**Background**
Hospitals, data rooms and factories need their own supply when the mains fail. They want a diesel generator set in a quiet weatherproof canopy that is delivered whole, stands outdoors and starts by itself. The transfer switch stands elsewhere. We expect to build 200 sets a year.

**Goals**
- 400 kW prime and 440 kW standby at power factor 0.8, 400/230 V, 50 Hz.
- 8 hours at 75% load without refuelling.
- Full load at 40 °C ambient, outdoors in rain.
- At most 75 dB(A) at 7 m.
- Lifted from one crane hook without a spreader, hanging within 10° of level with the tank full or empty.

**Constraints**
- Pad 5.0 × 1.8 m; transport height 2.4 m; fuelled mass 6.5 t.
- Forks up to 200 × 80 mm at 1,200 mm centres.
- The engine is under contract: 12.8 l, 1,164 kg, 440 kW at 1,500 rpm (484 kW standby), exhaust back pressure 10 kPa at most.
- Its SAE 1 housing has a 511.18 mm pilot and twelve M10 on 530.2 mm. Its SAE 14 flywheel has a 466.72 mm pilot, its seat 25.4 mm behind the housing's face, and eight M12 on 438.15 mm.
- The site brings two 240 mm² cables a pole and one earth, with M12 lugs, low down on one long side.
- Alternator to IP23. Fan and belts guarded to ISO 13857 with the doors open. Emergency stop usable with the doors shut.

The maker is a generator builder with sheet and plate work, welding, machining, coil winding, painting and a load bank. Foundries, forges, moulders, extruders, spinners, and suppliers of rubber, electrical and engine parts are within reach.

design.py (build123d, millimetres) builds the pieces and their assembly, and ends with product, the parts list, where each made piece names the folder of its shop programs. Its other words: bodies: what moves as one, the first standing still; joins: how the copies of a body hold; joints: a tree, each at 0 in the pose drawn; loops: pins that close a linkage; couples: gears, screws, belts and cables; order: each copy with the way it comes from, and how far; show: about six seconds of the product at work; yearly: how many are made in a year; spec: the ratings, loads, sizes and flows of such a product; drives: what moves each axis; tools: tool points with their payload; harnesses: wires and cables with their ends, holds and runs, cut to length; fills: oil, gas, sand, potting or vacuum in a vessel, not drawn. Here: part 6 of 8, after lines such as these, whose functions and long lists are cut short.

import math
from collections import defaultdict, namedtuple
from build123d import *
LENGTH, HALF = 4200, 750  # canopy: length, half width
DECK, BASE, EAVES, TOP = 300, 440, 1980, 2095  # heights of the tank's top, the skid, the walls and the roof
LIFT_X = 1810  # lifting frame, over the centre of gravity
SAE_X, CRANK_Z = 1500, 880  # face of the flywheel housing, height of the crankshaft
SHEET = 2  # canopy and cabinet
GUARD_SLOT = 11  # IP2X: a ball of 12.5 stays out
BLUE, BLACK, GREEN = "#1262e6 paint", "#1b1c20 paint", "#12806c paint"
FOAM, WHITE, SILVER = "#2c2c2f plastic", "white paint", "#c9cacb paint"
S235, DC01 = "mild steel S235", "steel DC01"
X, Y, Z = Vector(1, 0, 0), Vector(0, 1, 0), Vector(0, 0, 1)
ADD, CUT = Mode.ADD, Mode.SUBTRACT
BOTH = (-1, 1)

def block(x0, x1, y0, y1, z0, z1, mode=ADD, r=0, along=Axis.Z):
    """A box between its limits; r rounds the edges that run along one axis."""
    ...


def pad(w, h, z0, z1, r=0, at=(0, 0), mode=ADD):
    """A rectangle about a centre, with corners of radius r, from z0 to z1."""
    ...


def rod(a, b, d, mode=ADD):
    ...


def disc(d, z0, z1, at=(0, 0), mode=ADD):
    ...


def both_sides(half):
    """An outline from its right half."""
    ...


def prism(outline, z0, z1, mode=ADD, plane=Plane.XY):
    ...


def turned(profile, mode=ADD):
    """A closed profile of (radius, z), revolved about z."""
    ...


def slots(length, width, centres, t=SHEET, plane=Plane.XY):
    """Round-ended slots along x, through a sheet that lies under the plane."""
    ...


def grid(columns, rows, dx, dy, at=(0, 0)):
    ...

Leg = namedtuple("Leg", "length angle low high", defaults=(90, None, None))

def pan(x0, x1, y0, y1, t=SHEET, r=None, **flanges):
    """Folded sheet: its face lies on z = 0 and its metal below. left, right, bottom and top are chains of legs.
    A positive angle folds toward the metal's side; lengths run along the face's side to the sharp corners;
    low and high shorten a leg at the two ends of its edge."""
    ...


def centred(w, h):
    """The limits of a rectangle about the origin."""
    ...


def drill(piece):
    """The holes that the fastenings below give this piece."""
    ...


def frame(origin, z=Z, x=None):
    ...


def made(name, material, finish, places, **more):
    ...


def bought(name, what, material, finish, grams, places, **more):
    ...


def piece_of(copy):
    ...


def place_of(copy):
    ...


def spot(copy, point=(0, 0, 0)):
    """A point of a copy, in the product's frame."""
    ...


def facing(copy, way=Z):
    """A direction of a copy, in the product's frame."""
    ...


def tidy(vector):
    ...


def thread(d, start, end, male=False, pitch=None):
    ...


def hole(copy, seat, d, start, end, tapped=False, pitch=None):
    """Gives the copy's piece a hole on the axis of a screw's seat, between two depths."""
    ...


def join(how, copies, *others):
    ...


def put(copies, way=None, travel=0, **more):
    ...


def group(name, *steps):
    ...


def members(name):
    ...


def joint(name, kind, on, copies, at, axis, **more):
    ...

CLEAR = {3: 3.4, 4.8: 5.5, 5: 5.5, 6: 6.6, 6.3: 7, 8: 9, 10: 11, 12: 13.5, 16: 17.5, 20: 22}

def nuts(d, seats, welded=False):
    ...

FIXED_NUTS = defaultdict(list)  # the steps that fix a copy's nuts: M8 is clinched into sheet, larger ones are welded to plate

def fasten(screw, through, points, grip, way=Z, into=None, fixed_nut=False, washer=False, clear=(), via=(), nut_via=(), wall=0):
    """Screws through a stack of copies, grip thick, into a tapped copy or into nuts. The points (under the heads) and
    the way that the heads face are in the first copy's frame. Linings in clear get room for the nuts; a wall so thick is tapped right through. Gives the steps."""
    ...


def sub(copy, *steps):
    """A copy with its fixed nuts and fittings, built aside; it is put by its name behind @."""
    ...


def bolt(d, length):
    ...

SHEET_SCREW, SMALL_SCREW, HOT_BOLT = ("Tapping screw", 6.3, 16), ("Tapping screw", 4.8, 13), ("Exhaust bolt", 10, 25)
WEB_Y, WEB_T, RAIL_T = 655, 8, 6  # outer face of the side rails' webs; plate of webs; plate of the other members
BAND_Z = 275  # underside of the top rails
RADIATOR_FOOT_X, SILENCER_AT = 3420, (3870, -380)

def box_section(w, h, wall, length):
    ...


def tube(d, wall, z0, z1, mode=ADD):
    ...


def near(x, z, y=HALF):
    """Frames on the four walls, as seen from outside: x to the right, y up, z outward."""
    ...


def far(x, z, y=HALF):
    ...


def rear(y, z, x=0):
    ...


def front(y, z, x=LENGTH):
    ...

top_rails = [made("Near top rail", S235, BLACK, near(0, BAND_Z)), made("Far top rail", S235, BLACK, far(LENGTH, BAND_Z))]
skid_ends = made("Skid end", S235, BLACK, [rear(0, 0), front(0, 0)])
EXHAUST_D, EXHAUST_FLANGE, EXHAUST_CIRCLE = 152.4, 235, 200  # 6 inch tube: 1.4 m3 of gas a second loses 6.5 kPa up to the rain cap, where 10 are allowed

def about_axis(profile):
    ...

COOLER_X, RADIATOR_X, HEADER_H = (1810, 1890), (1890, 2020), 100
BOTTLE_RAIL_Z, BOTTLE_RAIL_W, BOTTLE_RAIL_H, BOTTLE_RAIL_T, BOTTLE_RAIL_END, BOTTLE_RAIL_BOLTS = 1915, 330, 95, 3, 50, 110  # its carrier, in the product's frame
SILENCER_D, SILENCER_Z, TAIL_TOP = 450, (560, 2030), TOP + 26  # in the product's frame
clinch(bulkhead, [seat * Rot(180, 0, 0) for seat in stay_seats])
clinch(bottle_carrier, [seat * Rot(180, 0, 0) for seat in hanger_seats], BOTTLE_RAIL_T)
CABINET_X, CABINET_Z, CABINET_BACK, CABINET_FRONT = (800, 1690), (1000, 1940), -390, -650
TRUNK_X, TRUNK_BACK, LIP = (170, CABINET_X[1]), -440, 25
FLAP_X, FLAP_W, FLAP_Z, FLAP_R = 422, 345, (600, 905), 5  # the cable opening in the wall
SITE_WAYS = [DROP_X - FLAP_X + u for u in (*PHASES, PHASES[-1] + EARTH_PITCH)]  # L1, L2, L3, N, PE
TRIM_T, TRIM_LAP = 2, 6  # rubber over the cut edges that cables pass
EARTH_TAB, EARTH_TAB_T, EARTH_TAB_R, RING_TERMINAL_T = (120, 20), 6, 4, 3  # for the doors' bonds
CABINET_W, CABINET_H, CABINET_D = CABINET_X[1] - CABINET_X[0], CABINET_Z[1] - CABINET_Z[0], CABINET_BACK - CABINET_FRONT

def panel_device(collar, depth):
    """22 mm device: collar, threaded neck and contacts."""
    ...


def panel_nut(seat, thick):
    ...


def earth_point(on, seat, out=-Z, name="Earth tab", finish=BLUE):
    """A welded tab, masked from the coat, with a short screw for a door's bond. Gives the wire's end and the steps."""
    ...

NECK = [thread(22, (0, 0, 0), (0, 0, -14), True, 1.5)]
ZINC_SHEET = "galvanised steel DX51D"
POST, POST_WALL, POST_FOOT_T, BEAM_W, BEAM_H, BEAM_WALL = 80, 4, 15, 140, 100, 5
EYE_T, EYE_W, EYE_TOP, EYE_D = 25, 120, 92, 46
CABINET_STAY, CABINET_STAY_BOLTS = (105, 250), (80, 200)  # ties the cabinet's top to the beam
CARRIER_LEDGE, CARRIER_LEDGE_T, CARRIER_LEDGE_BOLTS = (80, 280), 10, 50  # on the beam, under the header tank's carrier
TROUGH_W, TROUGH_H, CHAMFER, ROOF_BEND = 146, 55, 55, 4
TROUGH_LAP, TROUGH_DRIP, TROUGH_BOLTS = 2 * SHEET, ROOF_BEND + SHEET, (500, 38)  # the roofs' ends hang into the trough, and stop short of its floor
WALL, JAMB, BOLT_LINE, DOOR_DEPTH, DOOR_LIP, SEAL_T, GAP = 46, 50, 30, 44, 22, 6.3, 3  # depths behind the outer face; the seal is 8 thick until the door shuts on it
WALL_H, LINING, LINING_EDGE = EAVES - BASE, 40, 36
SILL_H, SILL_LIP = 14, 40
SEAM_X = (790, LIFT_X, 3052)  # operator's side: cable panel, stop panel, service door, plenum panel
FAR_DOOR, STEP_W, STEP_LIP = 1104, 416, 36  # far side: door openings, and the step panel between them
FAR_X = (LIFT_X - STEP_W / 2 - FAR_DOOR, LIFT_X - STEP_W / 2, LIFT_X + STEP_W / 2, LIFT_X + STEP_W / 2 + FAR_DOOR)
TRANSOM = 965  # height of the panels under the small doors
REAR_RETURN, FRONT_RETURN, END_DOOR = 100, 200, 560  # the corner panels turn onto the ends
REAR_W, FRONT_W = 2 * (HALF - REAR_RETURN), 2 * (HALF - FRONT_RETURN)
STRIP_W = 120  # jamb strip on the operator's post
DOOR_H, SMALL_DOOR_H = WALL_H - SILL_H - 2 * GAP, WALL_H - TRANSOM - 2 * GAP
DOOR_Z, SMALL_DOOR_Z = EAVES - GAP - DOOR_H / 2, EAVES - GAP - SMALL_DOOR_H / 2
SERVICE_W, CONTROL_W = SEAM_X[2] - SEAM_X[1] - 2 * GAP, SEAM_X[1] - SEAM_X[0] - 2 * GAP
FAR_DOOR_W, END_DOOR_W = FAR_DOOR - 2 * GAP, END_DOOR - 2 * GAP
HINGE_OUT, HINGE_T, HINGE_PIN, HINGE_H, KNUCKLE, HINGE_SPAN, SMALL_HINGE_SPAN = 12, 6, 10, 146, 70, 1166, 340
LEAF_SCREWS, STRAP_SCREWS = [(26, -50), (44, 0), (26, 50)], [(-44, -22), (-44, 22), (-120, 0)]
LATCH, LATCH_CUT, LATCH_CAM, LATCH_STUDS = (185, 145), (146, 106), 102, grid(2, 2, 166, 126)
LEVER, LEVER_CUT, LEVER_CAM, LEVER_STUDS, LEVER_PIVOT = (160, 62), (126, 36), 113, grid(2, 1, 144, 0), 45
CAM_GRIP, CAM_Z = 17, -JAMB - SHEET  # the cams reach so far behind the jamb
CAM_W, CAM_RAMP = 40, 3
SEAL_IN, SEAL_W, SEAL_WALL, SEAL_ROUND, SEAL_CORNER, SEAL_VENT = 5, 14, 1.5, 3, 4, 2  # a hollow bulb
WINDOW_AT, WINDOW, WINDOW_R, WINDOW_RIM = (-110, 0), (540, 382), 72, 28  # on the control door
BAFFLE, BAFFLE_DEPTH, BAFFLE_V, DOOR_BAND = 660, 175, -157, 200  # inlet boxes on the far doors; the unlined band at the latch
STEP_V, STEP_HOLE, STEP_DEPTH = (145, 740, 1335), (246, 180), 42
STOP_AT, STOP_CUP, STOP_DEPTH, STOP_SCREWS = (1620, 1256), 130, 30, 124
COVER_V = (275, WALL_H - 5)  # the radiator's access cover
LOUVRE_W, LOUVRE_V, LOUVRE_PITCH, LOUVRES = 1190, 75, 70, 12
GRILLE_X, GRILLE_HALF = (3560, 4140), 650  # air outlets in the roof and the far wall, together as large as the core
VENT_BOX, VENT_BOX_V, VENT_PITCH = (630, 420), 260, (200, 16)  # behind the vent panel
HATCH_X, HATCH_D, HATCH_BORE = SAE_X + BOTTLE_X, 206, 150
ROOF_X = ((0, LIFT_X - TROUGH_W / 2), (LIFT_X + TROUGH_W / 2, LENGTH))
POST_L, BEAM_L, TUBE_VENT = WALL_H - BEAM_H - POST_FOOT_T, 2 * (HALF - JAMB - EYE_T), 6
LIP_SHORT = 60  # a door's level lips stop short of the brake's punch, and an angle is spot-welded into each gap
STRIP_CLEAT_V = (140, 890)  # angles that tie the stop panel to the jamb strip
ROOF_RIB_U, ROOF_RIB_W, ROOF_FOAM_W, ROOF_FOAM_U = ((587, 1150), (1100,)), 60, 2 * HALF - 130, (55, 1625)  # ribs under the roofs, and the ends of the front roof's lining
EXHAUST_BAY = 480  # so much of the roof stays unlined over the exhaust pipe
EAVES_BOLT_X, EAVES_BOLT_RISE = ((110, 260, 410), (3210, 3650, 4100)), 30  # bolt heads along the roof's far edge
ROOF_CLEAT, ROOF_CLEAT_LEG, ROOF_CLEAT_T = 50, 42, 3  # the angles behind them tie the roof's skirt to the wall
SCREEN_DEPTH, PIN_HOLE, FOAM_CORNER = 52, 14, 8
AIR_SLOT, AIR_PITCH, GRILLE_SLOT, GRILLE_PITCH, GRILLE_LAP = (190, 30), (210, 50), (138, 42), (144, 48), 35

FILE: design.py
POST_FOOT, TIE_PLATE, TIE_BOLTS, TIE_RISE = [(112, 0), (112, -45), (55, -155)], (220, 60), (-88, 0, 88), 35  # half of the foot's outline
FLAP_LAP, EYE_CORNER, EYE_RISE = 40, 22, 40
SLOT_H, HOOD, HOOD_ANGLE, SILL_BOLT = 86, 20, 75, 16  # both rows of cables pass between the slot's trim and the cover's hood
PANEL_PIN, PANEL_PIN_L, PANEL_PIN_V = 6, 12, (460, 900)  # the stop panel swings off two pins for service
PLAIN = [Leg(WALL)]


def jamb(lip=LIP, low=SILL_LIP + 1, high=LIP + 1):
    """An edge at a door: its lip carries the seal."""
    return [Leg(JAMB), Leg(lip, -90, low, high)]


def corner(width, edge=PLAIN):
    return [Leg(width, 90, 0, 0), *edge]


def make_lifting_post():
    with BuildPart() as p:
        box_section(POST, POST, POST_WALL, POST_L)
        drill("Lifting post")
    return p.part


def make_post_foot():
    with BuildPart() as p:
        prism(both_sides(POST_FOOT), 0, POST_FOOT_T)
        drill("Post foot")
    return p.part


def make_lifting_beam():
    with BuildPart() as p:
        box_section(BEAM_W, BEAM_H, BEAM_WALL, BEAM_L)
        drill("Lifting beam")
    return p.part


def make_lifting_eye():
    with BuildPart() as p:
        half = [(BEAM_W / 2, -BEAM_H), (BEAM_W / 2, 0), (EYE_W / 2, 0), (EYE_W / 2, EYE_TOP - EYE_CORNER), (EYE_W / 2 - EYE_CORNER, EYE_TOP)]
        prism(both_sides(half), 0, -EYE_T)
        disc(EYE_D, 0, -EYE_T, (0, EYE_RISE), CUT)
    return p.part


def beam_plate(name, reach, wide, t):
    """It stands out level from the beam's side."""
    with BuildPart() as p:
        prism([(0, -wide / 2), (reach, -wide / 2, 15), (reach, wide / 2, 15), (0, wide / 2)], 0, t)
        drill(name)
    return p.part


def make_cabinet_stay():
    return beam_plate("Cabinet stay", *CABINET_STAY, RAIL_T)


def make_carrier_ledge():
    return beam_plate("Carrier ledge", *CARRIER_LEDGE, CARRIER_LEDGE_T)


def make_jamb_strip():
    with BuildPart() as p:
        pad(STRIP_W, POST_L - 2, 0, -SHEET)
        drill("Jamb strip")
    return p.part


def make_tie_plate():
    with BuildPart() as p:
        pad(*TIE_PLATE, 0, STEP_DEPTH - JAMB - SHEET, 5)
        drill("Tie plate")
    return p.part


def make_roof_trough():
    """A gutter from wall to wall; its sides rise behind the roofs' ends."""
    half, side = TROUGH_W / 2 + TROUGH_LAP, [Leg(TROUGH_H, 90, SHEET + 0.5, SHEET + 0.5)]
    with BuildPart() as p:
        pan(-half, half, -HALF, HALF, left=side, right=side)
        with Locations(*grid(1, 2, 0, 2 * (HALF - JAMB) - EYE_T)):
            pad(EYE_W + 0.6, EYE_T + 0.6, 0, -SHEET, mode=CUT)
        drill("Roof trough")
    return p.part


def make_cable_panel():
    with BuildPart() as p:
        pan(0, SEAM_X[0], 0, WALL_H, left=corner(REAR_RETURN), right=jamb(low=TRANSOM + LIP + 1), bottom=PLAIN, top=PLAIN)
        block(FLAP_X - FLAP_W / 2, FLAP_X + FLAP_W / 2, FLAP_Z[0] - BASE, FLAP_Z[1] - BASE, 0, -SHEET, CUT, FLAP_R)
        drill("Cable panel")
    return p.part


def make_stop_panel():
    with BuildPart() as p:
        pan(0, SEAM_X[1] - SEAM_X[0], 0, TRANSOM, left=PLAIN, right=PLAIN, bottom=PLAIN, top=jamb(low=None, high=STRIP_W / 2 + 1))
        disc(STOP_CUP + 1, 0, -SHEET, (STOP_AT[0] - SEAM_X[0], STOP_AT[1] - BASE), CUT)
        drill("Stop panel")
    return p.part


def make_strip_angle():
    with BuildPart() as p:
        pan(-STRIP_W / 2, 0, -30, 30, right=[Leg(40)])
        drill("Strip angle")
    return p.part


def make_near_plenum_panel():
    with BuildPart() as p:
        pan(0, LENGTH - SEAM_X[2], 0, WALL_H, left=jamb(), right=corner(FRONT_RETURN), bottom=PLAIN, top=PLAIN)
        drill("Near plenum panel")
    return p.part


def outlet_windows(centres):
    with BuildSketch() as pattern:
        with Locations(*centres):
            RectangleRounded(*GRILLE_SLOT, 5)
    extrude(pattern.sketch, amount=-SHEET, mode=CUT)


def make_far_plenum_panel():
    with BuildPart() as p:
        pan(0, LENGTH - FAR_X[3], 0, WALL_H, left=corner(FRONT_RETURN), right=jamb(), bottom=PLAIN, top=PLAIN)
        outlet_windows(grid(4, 30, *GRILLE_PITCH, (LENGTH - sum(GRILLE_X) / 2, WALL_H / 2)))
        drill("Far plenum panel")
    return p.part


def make_step_panel():
    with BuildPart() as p:
        pan(0, STEP_W, 0, WALL_H, left=jamb(STEP_LIP), right=jamb(STEP_LIP), bottom=PLAIN, top=PLAIN)
        with Locations(*[(STEP_W / 2, v) for v in STEP_V]):
            pad(*STEP_HOLE, 0, -SHEET, 45, mode=CUT)
            pad(STEP_HOLE[0], STEP_HOLE[1] / 2, 0, -SHEET, 4, (0, -STEP_HOLE[1] / 4), CUT)
        drill("Step panel")
    return p.part


def step_pocket(name):
    w, h, wall = STEP_HOLE[0] / 2 + SHEET, STEP_HOLE[1] / 2 + SHEET, [Leg(STEP_DEPTH - SHEET)]
    with BuildPart() as p:
        pan(-w, w, -h, h, left=wall, right=wall, bottom=wall, top=wall)
        drill(name)
    return p.part


def make_step_pocket():
    return step_pocket("Step pocket")


def make_top_step_pocket():
    return step_pocket("Top step pocket")


def make_far_corner_panel():
    with BuildPart() as p:
        pan(0, FAR_X[0], 0, WALL_H, left=jamb(), right=corner(REAR_RETURN, jamb(low=TRANSOM + LIP + 1)), bottom=PLAIN, top=PLAIN)
        drill("Far corner panel")
    return p.part


def make_louvre_panel():
    with BuildPart() as p:
        pan(0, REAR_W, 0, TRANSOM, left=PLAIN, right=PLAIN, bottom=PLAIN, top=jamb(low=None, high=REAR_W - END_DOOR))
        pad(LOUVRE_W, LOUVRES * LOUVRE_PITCH, 0, -SHEET, 5, (REAR_W / 2, LOUVRE_V + LOUVRES * LOUVRE_PITCH / 2 - 12), CUT)
        drill("Louvre panel")
    return p.part


def make_louvre_blade():
    with BuildPart() as p:
        pan(-LOUVRE_W / 2 - 12, LOUVRE_W / 2 + 12, -16, 0, 1.5, top=[Leg(62, 45), Leg(14, -45)])
    return p.part


def make_louvre_screen():
    """Keeps fingers, leaves and birds out."""
    w, h, wall = LOUVRE_W / 2 + 16, LOUVRES * LOUVRE_PITCH / 2 + 10, [Leg(SCREEN_DEPTH - SHEET)]
    with BuildPart() as p:
        pan(-w, w, -h, h, 1.5, left=wall, right=wall, bottom=wall, top=wall)
        slots(280, GUARD_SLOT, grid(4, 54, 292, 15), 1.5)
    return p.part


def make_vent_panel():
    with BuildPart() as p:
        pan(0, REAR_W - END_DOOR, 0, WALL_H - TRANSOM, left=jamb(STEP_LIP, LIP + 1), right=PLAIN, bottom=PLAIN, top=PLAIN)
        slots(AIR_SLOT[0], GUARD_SLOT, grid(3, 22, *VENT_PITCH, ((REAR_W - END_DOOR) / 2, VENT_BOX_V - 35)))
        drill("Vent panel")
    return p.part


def make_vent_box():
    """Air leaves this lined box upward; rain runs back out by the panel's lowest slots."""
    wall = [Leg(BAFFLE_DEPTH - SHEET)]
    with BuildPart() as p:
        pan(*centred(*VENT_BOX), 1.5, left=wall, right=wall, bottom=wall)
    return p.part


def make_radiator_end_panel():
    with BuildPart() as p:
        pan(0, FRONT_W, 0, WALL_H, left=PLAIN, right=PLAIN, bottom=PLAIN, top=PLAIN)
        block(65, FRONT_W - 65, COVER_V[0] + 55, COVER_V[1] - 55, 0, -SHEET, CUT, 20)
        drill("Radiator end panel")
    return p.part


def make_radiator_cover():
    with BuildPart() as p:
        pad(FRONT_W - 10, COVER_V[1] - COVER_V[0], 0, SHEET, 5)
        drill("Radiator cover")
    return p.part


def make_cable_cover():
    """Its lower edge is folded out as a hood over the slot."""
    with BuildPart() as p:
        pan(-FLAP_W / 2 - FLAP_LAP, FLAP_W / 2 + FLAP_LAP, SLOT_H, FLAP_Z[1] - FLAP_Z[0] + FLAP_LAP, bottom=[Leg(HOOD, -HOOD_ANGLE, 41, 41)])
        drill("Cable cover")
    return p.part


def make_cable_sill():
    with BuildPart() as p:
        block(-FLAP_W / 2 - FLAP_LAP, FLAP_W / 2 + FLAP_LAP, -2 * SILL_BOLT, SLOT_H - 2, 0, -SHEET, r=3)
        block(-FLAP_W / 2, FLAP_W / 2, 0, 2 * SLOT_H, 0, -SHEET, CUT, FLAP_R)
        drill("Cable sill")
    return p.part


def make_cable_curtain():
    """Slit rubber that hangs from the cover, and closes round the site's cables."""
    half = FLAP_W / 2 - 2 * TRIM_T
    with BuildPart() as p:
        block(-half, half, 2 * TRIM_T, SLOT_H + 35, 0, -3)
        with Locations(*[(u, 0) for u in SITE_WAYS]):
            block(-1.5, 1.5, 0, SLOT_H - 4, 0, -3, CUT)
    return p.part


def make_panel_pin():
    r = PANEL_PIN / 2
    with BuildPart() as p:
        turned(about_axis([(r - 1, -PANEL_PIN_L), (r, 3 - PANEL_PIN_L), (r, 0), (r + 1, 0), (r + 1, 0.5)]))
    return p.part


def door_sill(name, width, short, gap=0.5):
    with BuildPart() as p:
        pan(gap, width - 0.5, 0, SILL_H, bottom=[Leg(JAMB + SHEET), Leg(SILL_LIP, 90, short)])
        drill(name)
    return p.part


def make_service_sill():
    return door_sill("Service sill", SERVICE_W + 2 * GAP, STRIP_W / 2 + 1 - GAP, GAP)  # the stop panel swings past its end


def make_far_sill():
    return door_sill("Far sill", FAR_DOOR, 0)


def roof_section(length, lip_end, inner_end):
    """The lips take the doors' seals."""
    side = [Leg(CHAMFER * math.sqrt(2), 45), Leg(TOP - EAVES - CHAMFER, 45), Leg(JAMB), Leg(LIP, -90, ROOF_FOAM_U[0], length - lip_end)]
    pan(0, length, CHAMFER - HALF, HALF - CHAMFER, r=ROOF_BEND, bottom=side, top=side)
    pad(2 * TROUGH_LAP + 1, 2 * HALF, EAVES - TOP, EAVES + TROUGH_DRIP - TOP, at=(inner_end, 0), mode=CUT)  # the trough passes under the eaves


def make_rear_roof():
    with BuildPart() as p:
        roof_section(ROOF_X[0][1], ROOF_X[0][1] - ROOF_FOAM_U[0], ROOF_X[0][1])
        drill("Rear roof")
    return p.part


def make_front_roof():
    x0 = ROOF_X[1][0]
    with BuildPart() as p:
        roof_section(LENGTH - x0, ROOF_FOAM_U[1], 0)
        block(GRILLE_X[0] - x0, GRILLE_X[1] - x0, -GRILLE_HALF, GRILLE_HALF, 0, -SHEET, CUT, 20)
        disc(HATCH_BORE + 11, 0, -SHEET, (HATCH_X - x0, 0), CUT)
        drill("Front roof")
    return p.part


def roof_end(name, low, **foot):
    side, high = HALF - SHEET - 0.2, TOP - EAVES - SHEET
    with BuildPart() as p:
        pan(-side, side, low, high, r=ROOF_BEND, **foot)
        for s in BOTH:
            prism([(s * side, high - CHAMFER + 1), (s * side, high), (s * (side - CHAMFER + 1), high)], 0, -SHEET, CUT)
        fillet(p.edges().filter_by(Axis.Z).filter_by_position(Axis.Y, high - CHAMFER, high), ROOF_BEND)
        drill(name)
    return p.part


def make_roof_end():
    return roof_end("Roof end", 0, bottom=[Leg(JAMB, 90, JAMB, JAMB), Leg(LIP, -90, REAR_RETURN, REAR_RETURN)])


def make_roof_inner_end():
    return roof_end("Roof inner end", TROUGH_DRIP)


def make_roof_rib():
    wall = [Leg(LINING)]
    with BuildPart() as p:
        pan(-ROOF_RIB_W / 2, ROOF_RIB_W / 2, -ROOF_FOAM_W / 2, ROOF_FOAM_W / 2, 1.5, left=wall, right=wall)
    return p.part


def make_roof_cleat():
    with BuildPart() as p:
        pan(-ROOF_CLEAT / 2, ROOF_CLEAT / 2, 0, ROOF_CLEAT_LEG, ROOF_CLEAT_T, bottom=[Leg(ROOF_CLEAT_LEG)])
        drill("Roof cleat")
    return p.part


def make_roof_grille():
    length, tail = GRILLE_X[1] - GRILLE_X[0], (SILENCER_AT[0] - sum(GRILLE_X) / 2, SILENCER_AT[1])
    with BuildPart() as p:
        pad(length + 2 * GRILLE_LAP, 2 * (GRILLE_HALF + GRILLE_LAP), 0, -SHEET, 10)
        outlet_windows([c for c in grid(4, 27, *GRILLE_PITCH) if math.dist(c, tail) > SILENCER_D / 2])
        disc(EXHAUST_D + 16, 0, -SHEET, tail, CUT)
        drill("Roof grille")
    return p.part


def make_hatch_ring():
    r = HATCH_BORE / 2
    with BuildPart() as p:
        turned([(r, -8), (r + 5, -8), (r + 5, 0), (HATCH_D / 2, 0), (HATCH_D / 2, 4), (r + 8, 4), (r + 8, 18), (r, 18)])
        drill("Hatch ring")
    return p.part


def make_hatch_lid():
    r = HATCH_BORE / 2
    with BuildPart() as p:
        turned([(0, 4), (r, 4), (r, 18), (HATCH_D / 2, 18), (HATCH_D / 2, 24), (HATCH_D / 2 - 12, 29), (0, 29)])
        pad(120, 16, 29, 35, 6)
    return p.part


def door_leaf(width, height):
    upright, level = [Leg(DOOR_DEPTH), Leg(DOOR_LIP)], [Leg(DOOR_DEPTH), Leg(DOOR_LIP, 90, LIP_SHORT, LIP_SHORT)]
    pan(-width / 2, width / 2, -height / 2, height / 2, left=upright, right=upright, bottom=level, top=level)


def make_door_corner():
    half = (LIP_SHORT - DOOR_LIP) / 2 - 0.2
    with BuildPart() as p:
        pan(-half, half, SHEET - DOOR_LIP, 0, top=[Leg(36)])
    return p.part


def latch_u(width, hand, lip, cam):
    """Where a latch's spindle stands on a door; hand is the side of the hinges."""
    return -hand * (width / 2 + GAP - lip + CAM_GRIP - cam)


SERVICE_LATCH, CONTROL_LATCH = latch_u(SERVICE_W, 1, STRIP_W / 2, LATCH_CAM), latch_u(CONTROL_W, -1, STRIP_W / 2, LEVER_CAM)
FAR_LATCH, END_LATCH = latch_u(FAR_DOOR_W, 1, STEP_LIP, LATCH_CAM), latch_u(END_DOOR_W, -1, STEP_LIP, LEVER_CAM)


def make_service_door():
    with BuildPart() as p:
        door_leaf(SERVICE_W, DOOR_H)
        pad(*LATCH_CUT, 0, -SHEET, 8, (SERVICE_LATCH, 0), CUT)
        drill("Service door")
    return p.part


def far_door(name, hand):
    with BuildPart() as p:
        door_leaf(FAR_DOOR_W, DOOR_H)
        pad(*LATCH_CUT, 0, -SHEET, 8, (hand * FAR_LATCH, 0), CUT)
        slots(*AIR_SLOT, grid(3, 12, *AIR_PITCH, (0, BAFFLE_V + 10)))
        drill(name)
    return p.part


def make_engine_door():
    return far_door("Engine door", -1)


def make_alternator_door():
    return far_door("Alternator door", 1)


def window_outline(inset, z0, z1, mode=ADD, at=(0, 0)):
    pad(WINDOW[0] - 2 * inset, WINDOW[1] - 2 * inset, z0, z1, WINDOW_R - inset, at, mode)


def make_control_door():
    with BuildPart() as p:
        door_leaf(CONTROL_W, SMALL_DOOR_H)
        window_outline(10, 0, -SHEET, CUT, WINDOW_AT)
        pad(*LEVER_CUT, 0, -SHEET, 3, (CONTROL_LATCH - LEVER_PIVOT, 0), CUT)
        drill("Control door")
    return p.part


def make_end_door():
    with BuildPart() as p:
        door_leaf(END_DOOR_W, SMALL_DOOR_H)
        pad(*LEVER_CUT, 0, -SHEET, 3, (END_LATCH - LEVER_PIVOT, 0), CUT)
        drill("End door")
    return p.part


def make_window_rubber():
    with BuildPart() as p:
        window_outline(0, -7, 7)
        window_outline(WINDOW_RIM, -7, 7, CUT)
        fillet(p.edges().group_by(Axis.Z)[-1], 5)
        pad(*WINDOW, -SHEET, 0, mode=CUT)  # groove for the door's skin
        window_outline(10, -SHEET, 0)
        window_outline(WINDOW_RIM - 9, -3, 1, CUT)  # groove for the pane
    return p.part


def make_window_pane():
    with BuildPart() as p:
        window_outline(WINDOW_RIM - 9, -3, 1)
    return p.part


def make_door_seal(width, height):
    def bulb(skin):
        outer, inner = 2 * (SEAL_IN + skin), 2 * (SEAL_IN + SEAL_W - skin)
        with BuildPart() as ring:
            pad(width - outer, height - outer, -skin, skin - SEAL_T, SEAL_CORNER + SEAL_W - skin)
            pad(width - inner, height - inner, -skin, skin - SEAL_T, SEAL_CORNER + skin, mode=CUT)
            fillet(ring.edges().filter_by(Axis.Z, reverse=True), SEAL_ROUND - skin)
        return ring.part

    outside, hollow = bulb(0), bulb(SEAL_WALL)
    with BuildPart() as p:
        add(outside)
        add(hollow, mode=CUT)
        rod((0, -height / 2, -SEAL_T / 2), (0, SEAL_IN + (SEAL_W - height) / 2, -SEAL_T / 2), SEAL_VENT, CUT)
    return p.part


def make_inlet_box():
    """Air enters by the door's slots, and leaves this lined box downward."""
    wall = [Leg(BAFFLE_DEPTH - SHEET)]
    with BuildPart() as p:
        pan(-BAFFLE / 2, BAFFLE / 2, -BAFFLE / 2, BAFFLE / 2, 1.5, left=wall, right=wall, top=wall)
    return p.part


def make_door_rail(length):
    wall = [Leg(LINING)]
    with BuildPart() as p:
        pan(-length / 2, length / 2, 1 - DOOR_BAND / 2, DOOR_BAND / 2 - 1, 1.5, bottom=wall, top=wall)
    return p.part


def make_hinge_leaf():
    """The hinge's axis is y; the wall lies at z = -HINGE_OUT."""
    with BuildPart() as p:
        half = [(0, HINGE_H / 2), (40, HINGE_H / 2), (58, 58), (58, 30), (66, 14)]
        prism([*half, *[(x, -y) for x, y in reversed(half)]], -HINGE_OUT, HINGE_T - HINGE_OUT)
        rod((0, -HINGE_H / 2, 0), (0, HINGE_H / 2, 0), 22)
        block(-13, 13, -KNUCKLE / 2 - 0.1, KNUCKLE / 2 + 0.1, -13, 13, CUT)
        rod((0, -HINGE_H / 2, 0), (0, HINGE_H / 2, 0), HINGE_PIN)
        drill("Hinge leaf")
    return p.part


def make_hinge_strap():
    with BuildPart() as p:
        half = [(-4, KNUCKLE / 2), (-14, KNUCKLE / 2), (-26, 44), (-56, 40), (-128, 17), (-138, 8)]
        prism([*half, *[(x, -y) for x, y in reversed(half)]], -HINGE_OUT, HINGE_T - HINGE_OUT)
        rod((0, -KNUCKLE / 2, 0), (0, KNUCKLE / 2, 0), 22)
        rod((0, -KNUCKLE / 2, 0), (0, KNUCKLE / 2, 0), HINGE_PIN + 0.2, CUT)
        drill("Hinge strap")
    return p.part


def latch_housing(size, cut, depth, studs, centre, r):
    with BuildPart() as p:
        with Locations(centre):
            pad(*size, 0, 4, r)
            pad(cut[0] - 1, cut[1] - 1, -depth, 0, 8)
            pad(cut[0] - 7, cut[1] - 7, 4 - depth, 4, 6, mode=CUT)
            with Locations(*studs):
                disc(5, -12, 0)
        disc(26, -JAMB - SHEET + 0.1, 4 - depth)
        disc(14.2, -JAMB - SHEET, 4, mode=CUT)
    return p.part


def make_latch_dish():
    return latch_housing(LATCH, LATCH_CUT, 30, LATCH_STUDS, (0, 0), 20)


def make_lever_housing():
    return latch_housing(LEVER, LEVER_CUT, 4, LEVER_STUDS, (-LEVER_PIVOT, 0), 22)


def make_cam(reach):
    with BuildPart() as p:
        block(-14, reach, -CAM_W / 2, CAM_W / 2, CAM_Z - 5, CAM_Z, r=13.5)
        pad(8, 8, CAM_Z - 5, CAM_Z, mode=CUT)
        for s in BOTH:  # ramps draw the door onto its seal
            prism([(s * 3, CAM_Z), (s * CAM_W / 2, CAM_Z), (s * CAM_W / 2, CAM_Z - CAM_RAMP)], 40, reach, CUT, Plane.YZ)
        prism([(reach - 10, CAM_Z), (reach, CAM_Z), (reach, CAM_Z - CAM_RAMP)], -CAM_W / 2, CAM_W / 2, CUT, Plane.XZ)
    return p.part


def latch_spindle():
    disc(14, CAM_Z, 5)
    pad(8, 8, CAM_Z - 5, CAM_Z)


def make_latch_handle():
    with BuildPart() as p:
        latch_spindle()
        disc(44, -25.9, 6)
        pad(20, 90, -14, 5, 9)
    return p.part


def make_latch_lever():
    with BuildPart() as p:
        latch_spindle()
        disc(24, 0.1, 5)
        block(-108, 16, -16, 16, 4.3, 11, r=12)
    return p.part


def make_lock_barrel(d):
    with BuildPart() as p:
        disc(d, 0, 2)
        pad(2.5, d / 2, 0.5, 2, mode=CUT)
    return p.part


def make_earth_tab():
    with BuildPart() as p:
        pad(*EARTH_TAB, 0, EARTH_TAB_T, EARTH_TAB_R)
        drill("Earth tab")
    return p.part

def make_stop_cup():
    r = STOP_CUP / 2
    with BuildPart() as p:
        turned([(11.2, -STOP_DEPTH - 2), (r - 4, -STOP_DEPTH - 2), (r, 0), (r + 22, 0), (r + 22, 3), (r - 2, 3), (r - 6, -STOP_DEPTH), (11.2, -STOP_DEPTH)])  # 22 mm hole
        with Locations(*grid(2, 2, STOP_SCREWS, STOP_SCREWS)):
            disc(28, 0, 3)
        drill("Stop cup")
    return p.part


def make_stop_legend():
    with BuildPart() as p:
        tube(100, 38.8, 0, 1)
    return p.part


def make_stop_body():
    with BuildPart() as p:
        panel_device(11, 47)
        disc(18.3, 4.2, 11, mode=CUT)
    return p.part


def make_stop_head():
    with BuildPart() as p:
        disc(60, 20, 39)
        fillet(p.edges().sort_by(Axis.Z)[-1], 11)
        disc(18, 9.2, 20)
    return p.part


LININGS = {}  # name: width, height, thickness, windows as (width, height, centre)


def make_lining(name):
    width, height, thick, windows = LININGS[name]
    with BuildPart() as p:
        pad(width, height, -thick / 2, thick / 2)
        for w, h, at in windows:
            pad(w, h, -thick, thick, FOAM_CORNER, at, CUT)
        drill(name)
    return p.part


def make_lining_pin(length):
    with BuildPart() as p:
        pad(50, 50, -length, 0.5 - length, 3)
        disc(3, -length, 4)
    return p.part


def make_lining_cap():
    with BuildPart() as p:
        turned([(0, 4), (1.5, 4), (1.5, 0), (28, 0), (26, 3), (8, 6), (0, 6)])
    return p.part


def lining(name, on, size, at, windows=(), thick=LINING, depth=SHEET, turn=Rot()):
    """Flame-retardant foam, glued behind a copy's face."""
    LININGS[name] = (*size, thick, windows)
    copy = made(name, "foam", FOAM, place_of(on) * Pos(*at, -depth - thick / 2) * turn)
    join("glue", copy, on)
    return copy


def wall_lining(panel, width, height, windows=()):
    return lining(piece_of(panel).replace("panel", "lining"), panel, (width - 2 * LINING_EDGE, height - 2 * LINING_EDGE), (width / 2, height / 2),
                  [(w, h, (u - width / 2, v - height / 2)) for w, h, (u, v) in windows])


def lining_pins(foam, on, seats, length):
    """Gives the steps for the pins and for their caps."""
    pins = bought(f"Lining pin {length}", f"self-adhesive insulation pin {length}", "steel", "zinc steel", 11, seats)
    caps = bought("Lining cap", "push-on cap 56 for insulation pins", "PA6", "black plastic", 10, seats)
    for pin, cap in zip(pins, caps):
        join("press", cap, pin)
    for seat in seats:
        hole(foam, seat, PIN_HOLE, 0, length)
    join("glue", pins, on)
    return [put(its, facing(pins[0]), 250) for its in (pins, caps)]


FRAME_Y = HALF - JAMB - SHEET  # outer faces of the posts
POST_Z = (BASE + POST_FOOT_T + EAVES - BEAM_H) / 2
lifting_posts = made("Lifting post", S235, BLUE, [Pos(LIFT_X, s * (FRAME_Y - POST / 2), POST_Z) * Rot(0, 0, 90 - 90 * s) for s in BOTH])
post_feet = made("Post foot", S235, BLUE, [Pos(LIFT_X, s * FRAME_Y, BASE) * Rot(0, 0, 90 - 90 * s) for s in BOTH])
beam = made("Lifting beam", S235, BLUE, near(LIFT_X, EAVES - BEAM_H / 2, 0))
eyes = made("Lifting eye", "structural steel S355", BLUE, [wall(LIFT_X, EAVES, HALF - JAMB) for wall in (near, far)])
jamb_strip = made("Jamb strip", DC01, BLUE, near(LIFT_X, POST_Z, HALF - JAMB))
tie_plate = made("Tie plate", S235, BLUE, far(LIFT_X, BASE + STEP_V[2] + TIE_RISE, HALF - STEP_DEPTH))
cabinet_stay = made("Cabinet stay", S235, BLUE, frame((LIFT_X - BEAM_W / 2, CABINET_FRONT + CABINET_D / 2, CABINET_Z[1]), Z, -X))
carrier_ledge = made("Carrier ledge", S235, BLUE, Pos(LIFT_X + BEAM_W / 2, 0, BOTTLE_RAIL_Z - BOTTLE_RAIL_T - CARRIER_LEDGE_T))
trough = made("Roof trough", DC01, BLUE, frame((LIFT_X, 0, EAVES), -Z, X))
for post, foot, eye, plate in zip(lifting_posts, post_feet, eyes, (jamb_strip, tie_plate)):
    join("weld", post, foot, beam, eye, plate)
join("weld", eyes, beam, trough)  # tight all round in the trough's floor
join("weld", beam, cabinet_stay, carrier_ledge)

cable_panel, stop_panel, near_panel = [made(name, DC01, BLUE, near(x, BASE)) for name, x in (("Cable panel", 0), ("Stop panel", SEAM_X[0]), ("Near plenum panel", SEAM_X[2]))]
corner_panel, step_panel, far_panel = [made(name, DC01, BLUE, far(x, BASE)) for name, x in (("Far corner panel", FAR_X[0]), ("Step panel", FAR_X[2]), ("Far plenum panel", LENGTH))]
louvre_panel, vent_panel = made("Louvre panel", DC01, BLUE, rear(REAR_W / 2, BASE)), made("Vent panel", DC01, BLUE, rear(REAR_W / 2 - END_DOOR, BASE + TRANSOM))
vent_box = made("Vent box", DC01, BLUE, place_of(vent_panel) * Pos((REAR_W - END_DOOR) / 2, VENT_BOX_V, -BAFFLE_DEPTH) * Rot(0, 180, 0))
end_panel = made("Radiator end panel", DC01, BLUE, front(-FRONT_W / 2, BASE))
end_cover = made("Radiator cover", DC01, BLUE, front(0, BASE + sum(COVER_V) / 2))
blades = made("Louvre blade", DC01, BLUE, [rear(0, BASE + LOUVRE_V + k * LOUVRE_PITCH, SHEET) for k in range(LOUVRES)])
louvre_screen = made("Louvre screen", DC01, BLUE, front(0, BASE + LOUVRE_V + LOUVRES * LOUVRE_PITCH / 2 - 12, SCREEN_DEPTH))
strip_angles = made("Strip angle", DC01, BLUE, [frame((LIFT_X - SHEET, JAMB - HALF, BASE + v), Y, X) for v in STRIP_CLEAT_V])
pockets = [made(name, DC01, BLUE, near(LIFT_X, BASE + v, STEP_DEPTH - HALF)) for name, v in zip(("Step pocket", "Step pocket", "Top step pocket"), STEP_V)]
cable_cover, cable_sill = [made(name, DC01, BLUE, near(FLAP_X, FLAP_Z[0], HALF + SHEET)) for name in ("Cable cover", "Cable sill")]
curtain = made("Cable curtain", "rubber EPDM", "black rubber", near(FLAP_X, FLAP_Z[0]))
slot_trim = bought("Slot trim", "self-adhesive rubber edge trim for 4 mm, 510 long", "rubber EPDM", "black rubber", 25, place_of(cable_sill))
panel_pins = bought("Panel pin", f"self-clinching pilot pin {PANEL_PIN} x {PANEL_PIN_L}", "stainless steel 304", "stainless steel", 2.7, [rear(BOLT_LINE - HALF, BASE + v, SEAM_X[0] - SHEET) for v in PANEL_PIN_V])
for pin in panel_pins:
    hole(cable_panel, place_of(pin), PANEL_PIN, 0, SHEET)
    hole(stop_panel, place_of(pin), CLEAR[PANEL_PIN], SHEET, 2 * SHEET)
service_sill, far_sills = made("Service sill", DC01, BLUE, near(SEAM_X[1], BASE)), made("Far sill", DC01, BLUE, [far(x, BASE) for x in FAR_X[1::2]])
roofs = [made(name, DC01, BLUE, Pos(x[0], 0, TOP)) for name, x in zip(("Rear roof", "Front roof"), ROOF_X)]
roof_ends = made("Roof end", DC01, BLUE, [rear(0, EAVES), front(0, EAVES)])
roof_inner_ends = made("Roof inner end", DC01, BLUE, [front(0, EAVES, ROOF_X[0][1]), rear(0, EAVES, ROOF_X[1][0])])
roof_ribs = [made("Roof rib", DC01, BLUE, [place_of(roof) * frame((u, 0, -SHEET - LINING), -Z, X) for u in places]) for roof, places in zip(roofs, ROOF_RIB_U)]
roof_cleats = [made("Roof cleat", ZINC_SHEET, "zinc steel", [far(x, EAVES + SHEET, HALF - SHEET) for x in places]) for places in EAVES_BOLT_X]
grille = made("Roof grille", DC01, BLUE, Pos(sum(GRILLE_X) / 2, 0, TOP + SHEET))
hatch = [bought(f"Hatch {part}", "screw-in deck hatch 150", "ASA", "black plastic", 130 + 270 * (part == "lid"), Pos(HATCH_X, 0, TOP), threads=[thread(HATCH_BORE, (0, 0, 4), (0, 0, 18), part == "lid", 4)]) for part in ("ring", "lid")]
stop_cup = bought("Stop cup", "recessed shroud for a 22 mm stop button", "PA6", "black plastic", 90, near(*STOP_AT))
stop_legend = bought("Stop legend", "yellow ground 100 for a 22 mm stop button", "PC", "#f2b81c plastic", 9, near(*STOP_AT, HALF - STOP_DEPTH))
STOP_UNIT, STOP_SEAT = "emergency stop button 22 mm, 60 mm head, twist release, 2 NC", place_of(stop_legend) * Pos(0, 0, 1)
stop_body, stop_head = bought("Stop body", STOP_UNIT, "PA6", "black plastic", 42, STOP_SEAT, threads=NECK), bought("Stop head", STOP_UNIT, "PA6", "#e8401e plastic", 24, STOP_SEAT)
stop_nut = panel_nut(STOP_SEAT, 3)
foam = {
    cable_panel: wall_lining(cable_panel, SEAM_X[0], WALL_H, [(FLAP_W + 90, FLAP_Z[1] - FLAP_Z[0] + 90, (FLAP_X, sum(FLAP_Z) / 2 - BASE))]),
    stop_panel: wall_lining(stop_panel, SEAM_X[1] - SEAM_X[0] - 30, TRANSOM, [(280, 280, (STOP_AT[0] - SEAM_X[0] + 40, STOP_AT[1] - BASE + 40))]),
    near_panel: wall_lining(near_panel, LENGTH - SEAM_X[2] - 20, WALL_H),
    far_panel: lining("Far plenum lining", far_panel, (GRILLE_X[0] - FAR_X[3] - LINING_EDGE - 20, WALL_H - 2 * LINING_EDGE), (LENGTH - (GRILLE_X[0] + FAR_X[3] + LINING_EDGE - 20) / 2, WALL_H / 2)),
    corner_panel: wall_lining(corner_panel, FAR_X[0] - 20, WALL_H),
    end_cover: lining("Radiator cover lining", end_cover, (FRONT_W - 150, COVER_V[1] - COVER_V[0] - 130), (0, 0), depth=0),
    vent_box: lining("Vent box lining", vent_box, (VENT_BOX[0] - 10, VENT_BOX[1] - 20), (0, 10), thick=20, depth=1.5),
    end_panel: wall_lining(end_panel, FRONT_W, COVER_V[0] + LINING_EDGE),
}


def roof_lining(name, roof, u0, u1, windows=(), bare=0):
    """A slab between two ribs, glued and pinned. Gives the steps."""
    slab = lining(name, roof, (u1 - u0, ROOF_FOAM_W - bare), ((u0 + u1) / 2, bare / 2), [(w, h, (u - (u0 + u1) / 2, 0)) for w, h, u in windows])
    pin_steps, cap_steps = lining_pins(slab, roof, [place_of(slab) * frame((*at, -LINING / 2), -Z) for at in grid(round((u1 - u0) / 500), 2, 500, 700)], LINING)
    return [pin_steps, put(slab, -Z, 300), cap_steps]


RIB_GAP = ROOF_RIB_W / 2 + 1
REAR_SLAB = ROOF_RIB_U[0][0] - RIB_GAP - ROOF_FOAM_U[0]
ROOF_LINING_STEPS = [[roof_lining("Rear roof lining", roofs[0], u, u + REAR_SLAB) for u in (ROOF_FOAM_U[0], *[rib + RIB_GAP for rib in ROOF_RIB_U[0]])],
                     [roof_lining("Front roof lining", roofs[1], ROOF_FOAM_U[0], ROOF_RIB_U[1][0] - RIB_GAP, [(HATCH_D + 10, HATCH_D + 10, HATCH_X - ROOF_X[1][0])]),
                      roof_lining("Radiator roof lining", roofs[1], ROOF_RIB_U[1][0] + RIB_GAP, ROOF_FOAM_U[1], bare=EXHAUST_BAY)]]
join("weld", louvre_panel, blades, louvre_screen)
join("weld", vent_panel, vent_box)
join("weld", stop_panel, strip_angles)
join("weld", step_panel, pockets)
join("glue", curtain, cable_cover)
join("glue", slot_trim, cable_sill)
join("press", panel_pins, cable_panel)
for roof, *its in zip(roofs, roof_ends, roof_inner_ends, roof_ribs):
    join("weld", roof, its)
joint("stop button", "slide", "frame", stop_head, spot(stop_head), Y, range=[0, 5], holds_by=[stop_body, stop_head])
joint("coolant hatch", "screw", "frame", hatch[1], spot(hatch[1]), Z, pitch=4, range=[0, 1440], comes_out=True)
DOOR_STEPS, DOOR_BONDS = [], {}


def hang(door, size, hand, post, spindle, steps, foams=(), rail=None):
    """Gives a door its seal, latch and two hinges. hand: the hinges' side, seen from outside; post: the panel that carries them."""
    name, large = piece_of(door).lower(), size[1] == DOOR_H
    here, out = place_of(door), facing(door)
    seal = bought(f"{piece_of(door)} seal", "self-adhesive hollow bulb door seal 14 x 8, sponge rubber, 50 N a metre at 2 mm", "rubber EPDM", "black rubber", round(0.055 * sum(size)), here * Pos(0, 0, -DOOR_DEPTH))
    join("glue", seal, door)
    corners = made("Door corner", DC01, BLUE, [here * frame((k * (size[0] - LIP_SHORT - DOOR_LIP) / 2, s * (size[1] / 2 - SHEET), -DOOR_DEPTH), -Z, X * -s) for k in BOTH for s in BOTH])
    join("weld", door, corners)
    seat = here * Pos(spindle, 0, 0) * Rot(0, 0, 90 + 90 * hand)
    studs = LATCH_STUDS if large else [(u - LEVER_PIVOT, v) for u, v in LEVER_STUDS]
    threads = [thread(5, (*at, 0), (*at, -12), True) for at in studs]
    if large:
        unit = "recessed T-handle cam latch 185 x 145, lockable"
        latch = [bought("Latch dish", unit, "zinc", BLACK, 520, seat, threads=threads), bought("Latch handle", unit, "zinc", BLACK, 330, seat), bought("Latch barrel", unit, "zinc", "chrome", 9, seat * Pos(0, 0, 6))]
    else:
        unit = "lever cam latch 160 x 62, lockable"
        latch = [bought("Lever housing", unit, "zinc", "#e6e9ee paint", 220, seat, threads=threads), bought("Latch lever", unit, "zinc", "#e6e9ee paint", 240, seat), bought("Lever barrel", unit, "zinc", "steel", 5, seat * Pos(-92, 0, 11))]
    cam = bought("Latch cam" if large else "Lever cam", unit, "steel", "zinc steel", 125, seat)
    for at in studs:
        hole(door, seat * Pos(*at, 0), CLEAR[5], 0, SHEET)
    stud_nuts = nuts(5, [seat * Pos(*at, -SHEET) * Rot(180, 0, 0) for at in studs])
    pivots = [here * Pos(hand * (size[0] + GAP) / 2, s * (HINGE_SPAN if large else SMALL_HINGE_SPAN) / 2, HINGE_OUT) * Rot(0, 0, 90 - 90 * hand) for s in BOTH]
    leaves, straps = [bought(f"Hinge {part}", "die-cast strap hinge 204 x 146, pin 10", "zinc", BLACK, 420, pivots) for part in ("leaf", "strap")]
    screw, grip = ("Button screw", 8, 20), HINGE_T + SHEET
    jamb_edge = spot(cam, ((LATCH_CAM if large else LEVER_CAM) - CAM_GRIP, 0, 0))  # the door is offered up with its cam hooked behind this edge
    if rail:
        (on_door, door_steps), (on_wall, wall_steps) = [earth_point(on, here * frame((hand * (size[0] / 2 - inset), 0, -depth), -Z, Y)) for on, inset, depth in ((rail, 70, SHEET + LINING), (post, 11, JAMB + SHEET))]
        DOOR_BONDS[piece_of(door)], steps = (on_door, on_wall), [steps, door_steps]
        FIXED_NUTS[post].append(wall_steps)
    DOOR_STEPS.extend([
        group(name, put(door), put(corners, -out, 30), steps, put(latch, out, 80), put(stud_nuts, -out, 15),
              [[put([strap, leaf], out, 40), fasten(screw, [strap, door], [(*at, HINGE_T - HINGE_OUT) for at in STRAP_SCREWS], grip, clear=foams[k:k + 1])] for k, (strap, leaf) in enumerate(zip(straps, leaves))],
              put(seal, -out, 300), put(cam, -out, 30)),
        put("@" + name, turn={"at": tidy(jamb_edge), "axis": tidy(Z * -hand), "angle": round(math.degrees(56 / (size[0] - 60)), 1)}, path=[tidy(facing(cam, -X) * 25), tidy(out * 400)]),
        [fasten(screw, [leaf, post], [(*at, HINGE_T - HINGE_OUT) for at in LEAF_SCREWS], grip, fixed_nut=True, clear=foam[post] if facing(post).dot(out) > 0.5 else ()) for leaf in leaves]])
    lock = name.replace("door", "latch")
    joint(name, "hinge", "frame", [c for c in members("@" + name) if c not in (*leaves, *latch[1:], cam)], pivots[0].position, Z * hand, range=[0, 180], after={lock: 90}, holds_by="hand")
    joint(lock, "hinge", name, [latch[1:], cam], seat.position, out, range=[0, 90], holds_by=latch[:2])


service_door = made("Service door", DC01, BLUE, near(sum(SEAM_X[1:]) / 2, DOOR_Z))
DOOR_FOAM_H = (DOOR_H - DOOR_BAND) / 2 - DOOR_LIP - 1
DOOR_FOAM_V = (DOOR_BAND + DOOR_FOAM_H) / 2
SERVICE_RAIL, FAR_RAIL = 940, 190
its_foam = [lining("Service door lining", service_door, (SERVICE_W - 2 * DOOR_LIP - 2, DOOR_FOAM_H), (0, s * DOOR_FOAM_V), turn=Rot(90 - 90 * s, 0, 0)) for s in BOTH]
its_rail = made("Service door rail", DC01, BLUE, place_of(service_door) * Pos((SERVICE_W - SERVICE_RAIL) / 2 - DOOR_LIP - 1, 0, -SHEET - LINING) * Rot(0, 180, 0))
join("weld", its_rail, service_door)
hang(service_door, (SERVICE_W, DOOR_H), 1, near_panel, SERVICE_LATCH, [put(its_rail, Y, 100), put(its_foam, Y, 100)], its_foam, its_rail)

for title, hand, edges in (("Alternator door", 1, FAR_X[:2]), ("Engine door", -1, FAR_X[2:])):
    door = made(title, DC01, BLUE, far(sum(edges) / 2, DOOR_Z))
    inside = place_of(door) * Rot(0, 180, 0)
    its_box = made("Inlet box", DC01, BLUE, inside * Pos(0, BAFFLE_V, BAFFLE_DEPTH))
    its_rail = made("Far door rail", DC01, BLUE, inside * Pos(-hand * ((FAR_DOOR_W - FAR_RAIL) / 2 - DOOR_LIP - 1), 0, SHEET + LINING))
    its_foam = [lining(name, door, (FAR_DOOR_W - 2 * DOOR_LIP - 2, DOOR_FOAM_H), (0, s * DOOR_FOAM_V), [(BAFFLE + 6, BAFFLE + 6, (0, BAFFLE_V - s * DOOR_FOAM_V))], turn=Rot(0, 90 - 90 * hand, 0))
                for name, s in zip(("Lower door lining", "Upper door lining"), BOTH)]
    box_foam = [lining("Inlet box lining", its_box, (BAFFLE - 50, BAFFLE - 25), (0, -12), thick=20, depth=depth) for depth in (1.5, -20)]
    join("weld", door, its_box, its_rail)
    pin_steps, cap_steps = zip(lining_pins(its_foam[0], door, [inside * Pos(0, -620, SHEET + LINING)], LINING),
                               lining_pins(its_foam[1], door, [inside * Pos(s * 210, 500, SHEET + LINING) for s in BOTH], LINING),
                               lining_pins(box_foam[1], its_box, [place_of(its_box) * Pos(0, 50, 20)], 20))
    its_steps = [put([its_box, its_rail], -Y, 250), put(box_foam[0], -Z, 700), pin_steps, put([its_foam, box_foam[1]], -Y, 250), cap_steps]
    hang(door, (FAR_DOOR_W, DOOR_H), hand, corner_panel if hand > 0 else far_panel, hand * FAR_LATCH, its_steps, its_foam, its_rail)

control_door = made("Control door", DC01, BLUE, near(sum(SEAM_X[:2]) / 2, SMALL_DOOR_Z))
window_rubber = bought("Window rubber", "glazing rubber, H section 28 x 14, for 2 mm sheet and 4 mm glass", "rubber EPDM", "#3c3f44 rubber", 600, place_of(control_door) * Pos(*WINDOW_AT, 0))
pane = bought("Window pane", "toughened glass pane 502 x 344 x 4", "glass", "clear", 1700, place_of(window_rubber))
hang(control_door, (CONTROL_W, SMALL_DOOR_H), -1, cable_panel, CONTROL_LATCH, [put(window_rubber, -Y, 30), put(pane, -Y, 30)])

end_door = made("End door", DC01, BLUE, rear((REAR_W - END_DOOR) / 2, SMALL_DOOR_Z))
its_foam = lining("End door lining", end_door, (END_DOOR_W - 2 * DOOR_LIP - 2, SMALL_DOOR_H - 2 * DOOR_LIP - 2), (0, 0), [(LEVER[0] + 30, LEVER[1] + 10, (END_LATCH - LEVER_PIVOT, 0))])
hang(end_door, (END_DOOR_W, SMALL_DOOR_H), -1, corner_panel, END_LATCH, put(its_foam, X, 100), [its_foam] * 2)

M8 = bolt(8, 16)
INBOARD = 42  # a wall's bolts come down inside its flanges
PAST_VENT_BOX = [X * 130, Z * 950]
SOCKET_HOLE = 24


def lined(copy, *steps):
    return sub(copy, steps, put(foam[copy], facing(copy, -Z), 300))


def to_skid(panel, member, places, onward=()):
    return fasten(M8, panel, [(u, SHEET, -BOLT_LINE) for u in places], SHEET, Y, into=member, via=[Z * 40] if "sill" in panel else [facing(panel, -Z) * INBOARD, *onward])


def from_below(panel, places):
    """Where the trunk leaves no room for a hand, a socket reaches the bolts through the top rail's lower flange."""
    points = [(spot(panel).X + u, BASE - BAND_Z - RAIL_T, -BOLT_LINE) for u in places]
    for x, _, depth in points:
        hole(top_rails[0], place_of(top_rails[0]) * frame((x, 0, depth), -Y), SOCKET_HOLE, -0.5, RAIL_T + 0.5)
    return fasten(M8, [top_rails[0], panel], points, RAIL_T + SHEET, -Y, fixed_nut=True, via=[Z * (BAND_Z - BASE)])


def seam(panel, other, u, way, heights):
    """Bolts through the flanges of two panels, with their heads in the first."""
    via = [facing(panel, -Z) * INBOARD]
    return fasten(M8, [panel, other], [(u + way * SHEET, v, -BOLT_LINE) for v in heights], 2 * SHEET, X * way, via=via, nut_via=via)


def to_opening(inward):
    """A roof bolt's way under the eaves to the nearest door or cover."""
    def moves(at):
        at += inward * INBOARD
        if at.X > SAE_X + RADIATOR_X[1]:
            x, y = LENGTH - BOLT_LINE - INBOARD, math.copysign(FRONT_W / 2 - 80, at.Y)
        elif at.X < 100:
            x, y = at.X, (REAR_W - END_DOOR) / 2
        else:
            x, y = LIFT_X + math.copysign(600, at.X - LIFT_X), at.Y
        return [inward * INBOARD, Z * (-90 if at.X < 100 else -130), X * (x - at.X), Y * (y - at.Y)]
    return moves


def to_wall(roof, panel, side, places):
    x0 = spot(roof).X
    return fasten(M8, [roof, panel], [(x - x0, side * (HALF - BOLT_LINE), EAVES + SHEET - TOP) for x in places], 2 * SHEET, fixed_nut=True, via=to_opening(Y * -side))


LOW_SEAM, TALL_SEAM = (110, 460, 810), (130, 775, 1420)
FLAP_U = FLAP_W / 2 + 19
WALL_BOLTS = [
    to_skid(cable_panel, top_rails[0], [90]), from_below(cable_panel, [720]), to_skid(near_panel, top_rails[0], (90, 570, 1050)),
    to_skid(service_sill, top_rails[0], (250, 1050)), to_skid(corner_panel, top_rails[1], (90, 400)), to_skid(step_panel, top_rails[1], (50, STEP_W - 50)),
    to_skid(far_panel, top_rails[1], (90, 540, 990)), [to_skid(sill, top_rails[1], (200, FAR_DOOR - 200)) for sill in far_sills],
    to_skid(louvre_panel, skid_ends[0], [REAR_W / 2 + s * 300 for s in BOTH], [Z * 700, *PAST_VENT_BOX]), to_skid(end_panel, skid_ends[1], [FRONT_W / 2 + s * 300 for s in BOTH]),
    seam(louvre_panel, corner_panel, 0, 1, LOW_SEAM), seam(louvre_panel, cable_panel, REAR_W, -1, LOW_SEAM),
    seam(vent_panel, cable_panel, REAR_W - END_DOOR, -1, (100, 475)), seam(end_panel, near_panel, 0, 1, TALL_SEAM), seam(end_panel, far_panel, FRONT_W, -1, TALL_SEAM),
    fasten(M8, [vent_panel, louvre_panel], [(u, SHEET, -BOLT_LINE) for u in (100, 640)], 2 * SHEET, Y, via=[X * INBOARD, *PAST_VENT_BOX], nut_via=[X * INBOARD, *PAST_VENT_BOX]),
    fasten(bolt(10, 16), pockets[2], [(u, TIE_RISE, -SHEET) for u in TIE_BOLTS], SHEET, -Z, into=tie_plate),
]
STOP_PANEL_STEPS = [  # it goes on last and comes off alone, to open the trunk and the cabinet
    put("@" + stop_panel, turn={"at": tidy(spot(stop_panel)), "axis": tidy(-Z), "angle": 3}, path=[tidy(X * PANEL_PIN_L), tidy(Y * -300)]),
    from_below(stop_panel, (90, 480, 870)),
    [fasten(SHEET_SCREW, jamb_strip, [(10 - STRIP_W / 2, BASE + v - POST_Z, -SHEET)], SHEET, -Z, into=angle) for v, angle in zip(STRIP_CLEAT_V, strip_angles)],
]
hole(lifting_posts[1], place_of(tie_plate), 14, 9, 16)
hole(lifting_posts[1], near(LIFT_X, BASE + 60, POST - FRAME_Y), TUBE_VENT, 0, POST_WALL)  # the shut tubes breathe in the powder oven
hole(beam, frame((LIFT_X, 0, EAVES - BEAM_H), -Z), TUBE_VENT, 0, BEAM_WALL)
ROOF_BOLTS = [
    to_wall(roofs[0], cable_panel, -1, (110, 700)), to_wall(roofs[0], step_panel, 1, [FAR_X[1] + 55]),
    to_wall(roofs[1], near_panel, -1, (3140, 3620, 4100)), to_wall(roofs[1], step_panel, 1, [FAR_X[2] - 55]),
    [fasten(M8, [cleat, roof, panel], [(0, ROOF_CLEAT_T, SHEET - BOLT_LINE)], ROOF_CLEAT_T + 2 * SHEET, Y, fixed_nut=True, via=to_opening(-Y))
     for roof, panel, its in zip(roofs, (corner_panel, far_panel), roof_cleats) for cleat in its],
    [fasten(M8, [end, panel], [(u, SHEET, -BOLT_LINE) for u in places], 2 * SHEET, Y, fixed_nut=True, via=to_opening(facing(end, -Z)))
     for end, panel, places in zip(roof_ends, (vent_panel, end_panel), ((0, 500), (-400, 400)))],
    [fasten(M8, [end, trough], [(s * TROUGH_BOLTS[0], TROUGH_BOLTS[1], 0) for s in BOTH], 2 * SHEET, fixed_nut=True) for end in roof_inner_ends],
]
CLEAT_STEPS = [[[sub(cleat), put("@" + cleat, -Y, 80), fasten(M8, [roof, cleat], [(spot(cleat).X - spot(roof).X, HALF, EAVES + EAVES_BOLT_RISE - TOP)], SHEET + ROOF_CLEAT_T, Y, fixed_nut=True)]
                for cleat in its] for roof, its in zip(roofs, roof_cleats)]
GRILLE_SCREWS = fasten(SHEET_SCREW, grille, [(*at, 0) for at in grid(2, 3, GRILLE_X[1] - GRILLE_X[0] + 36, 550)], SHEET, into=roofs[1])
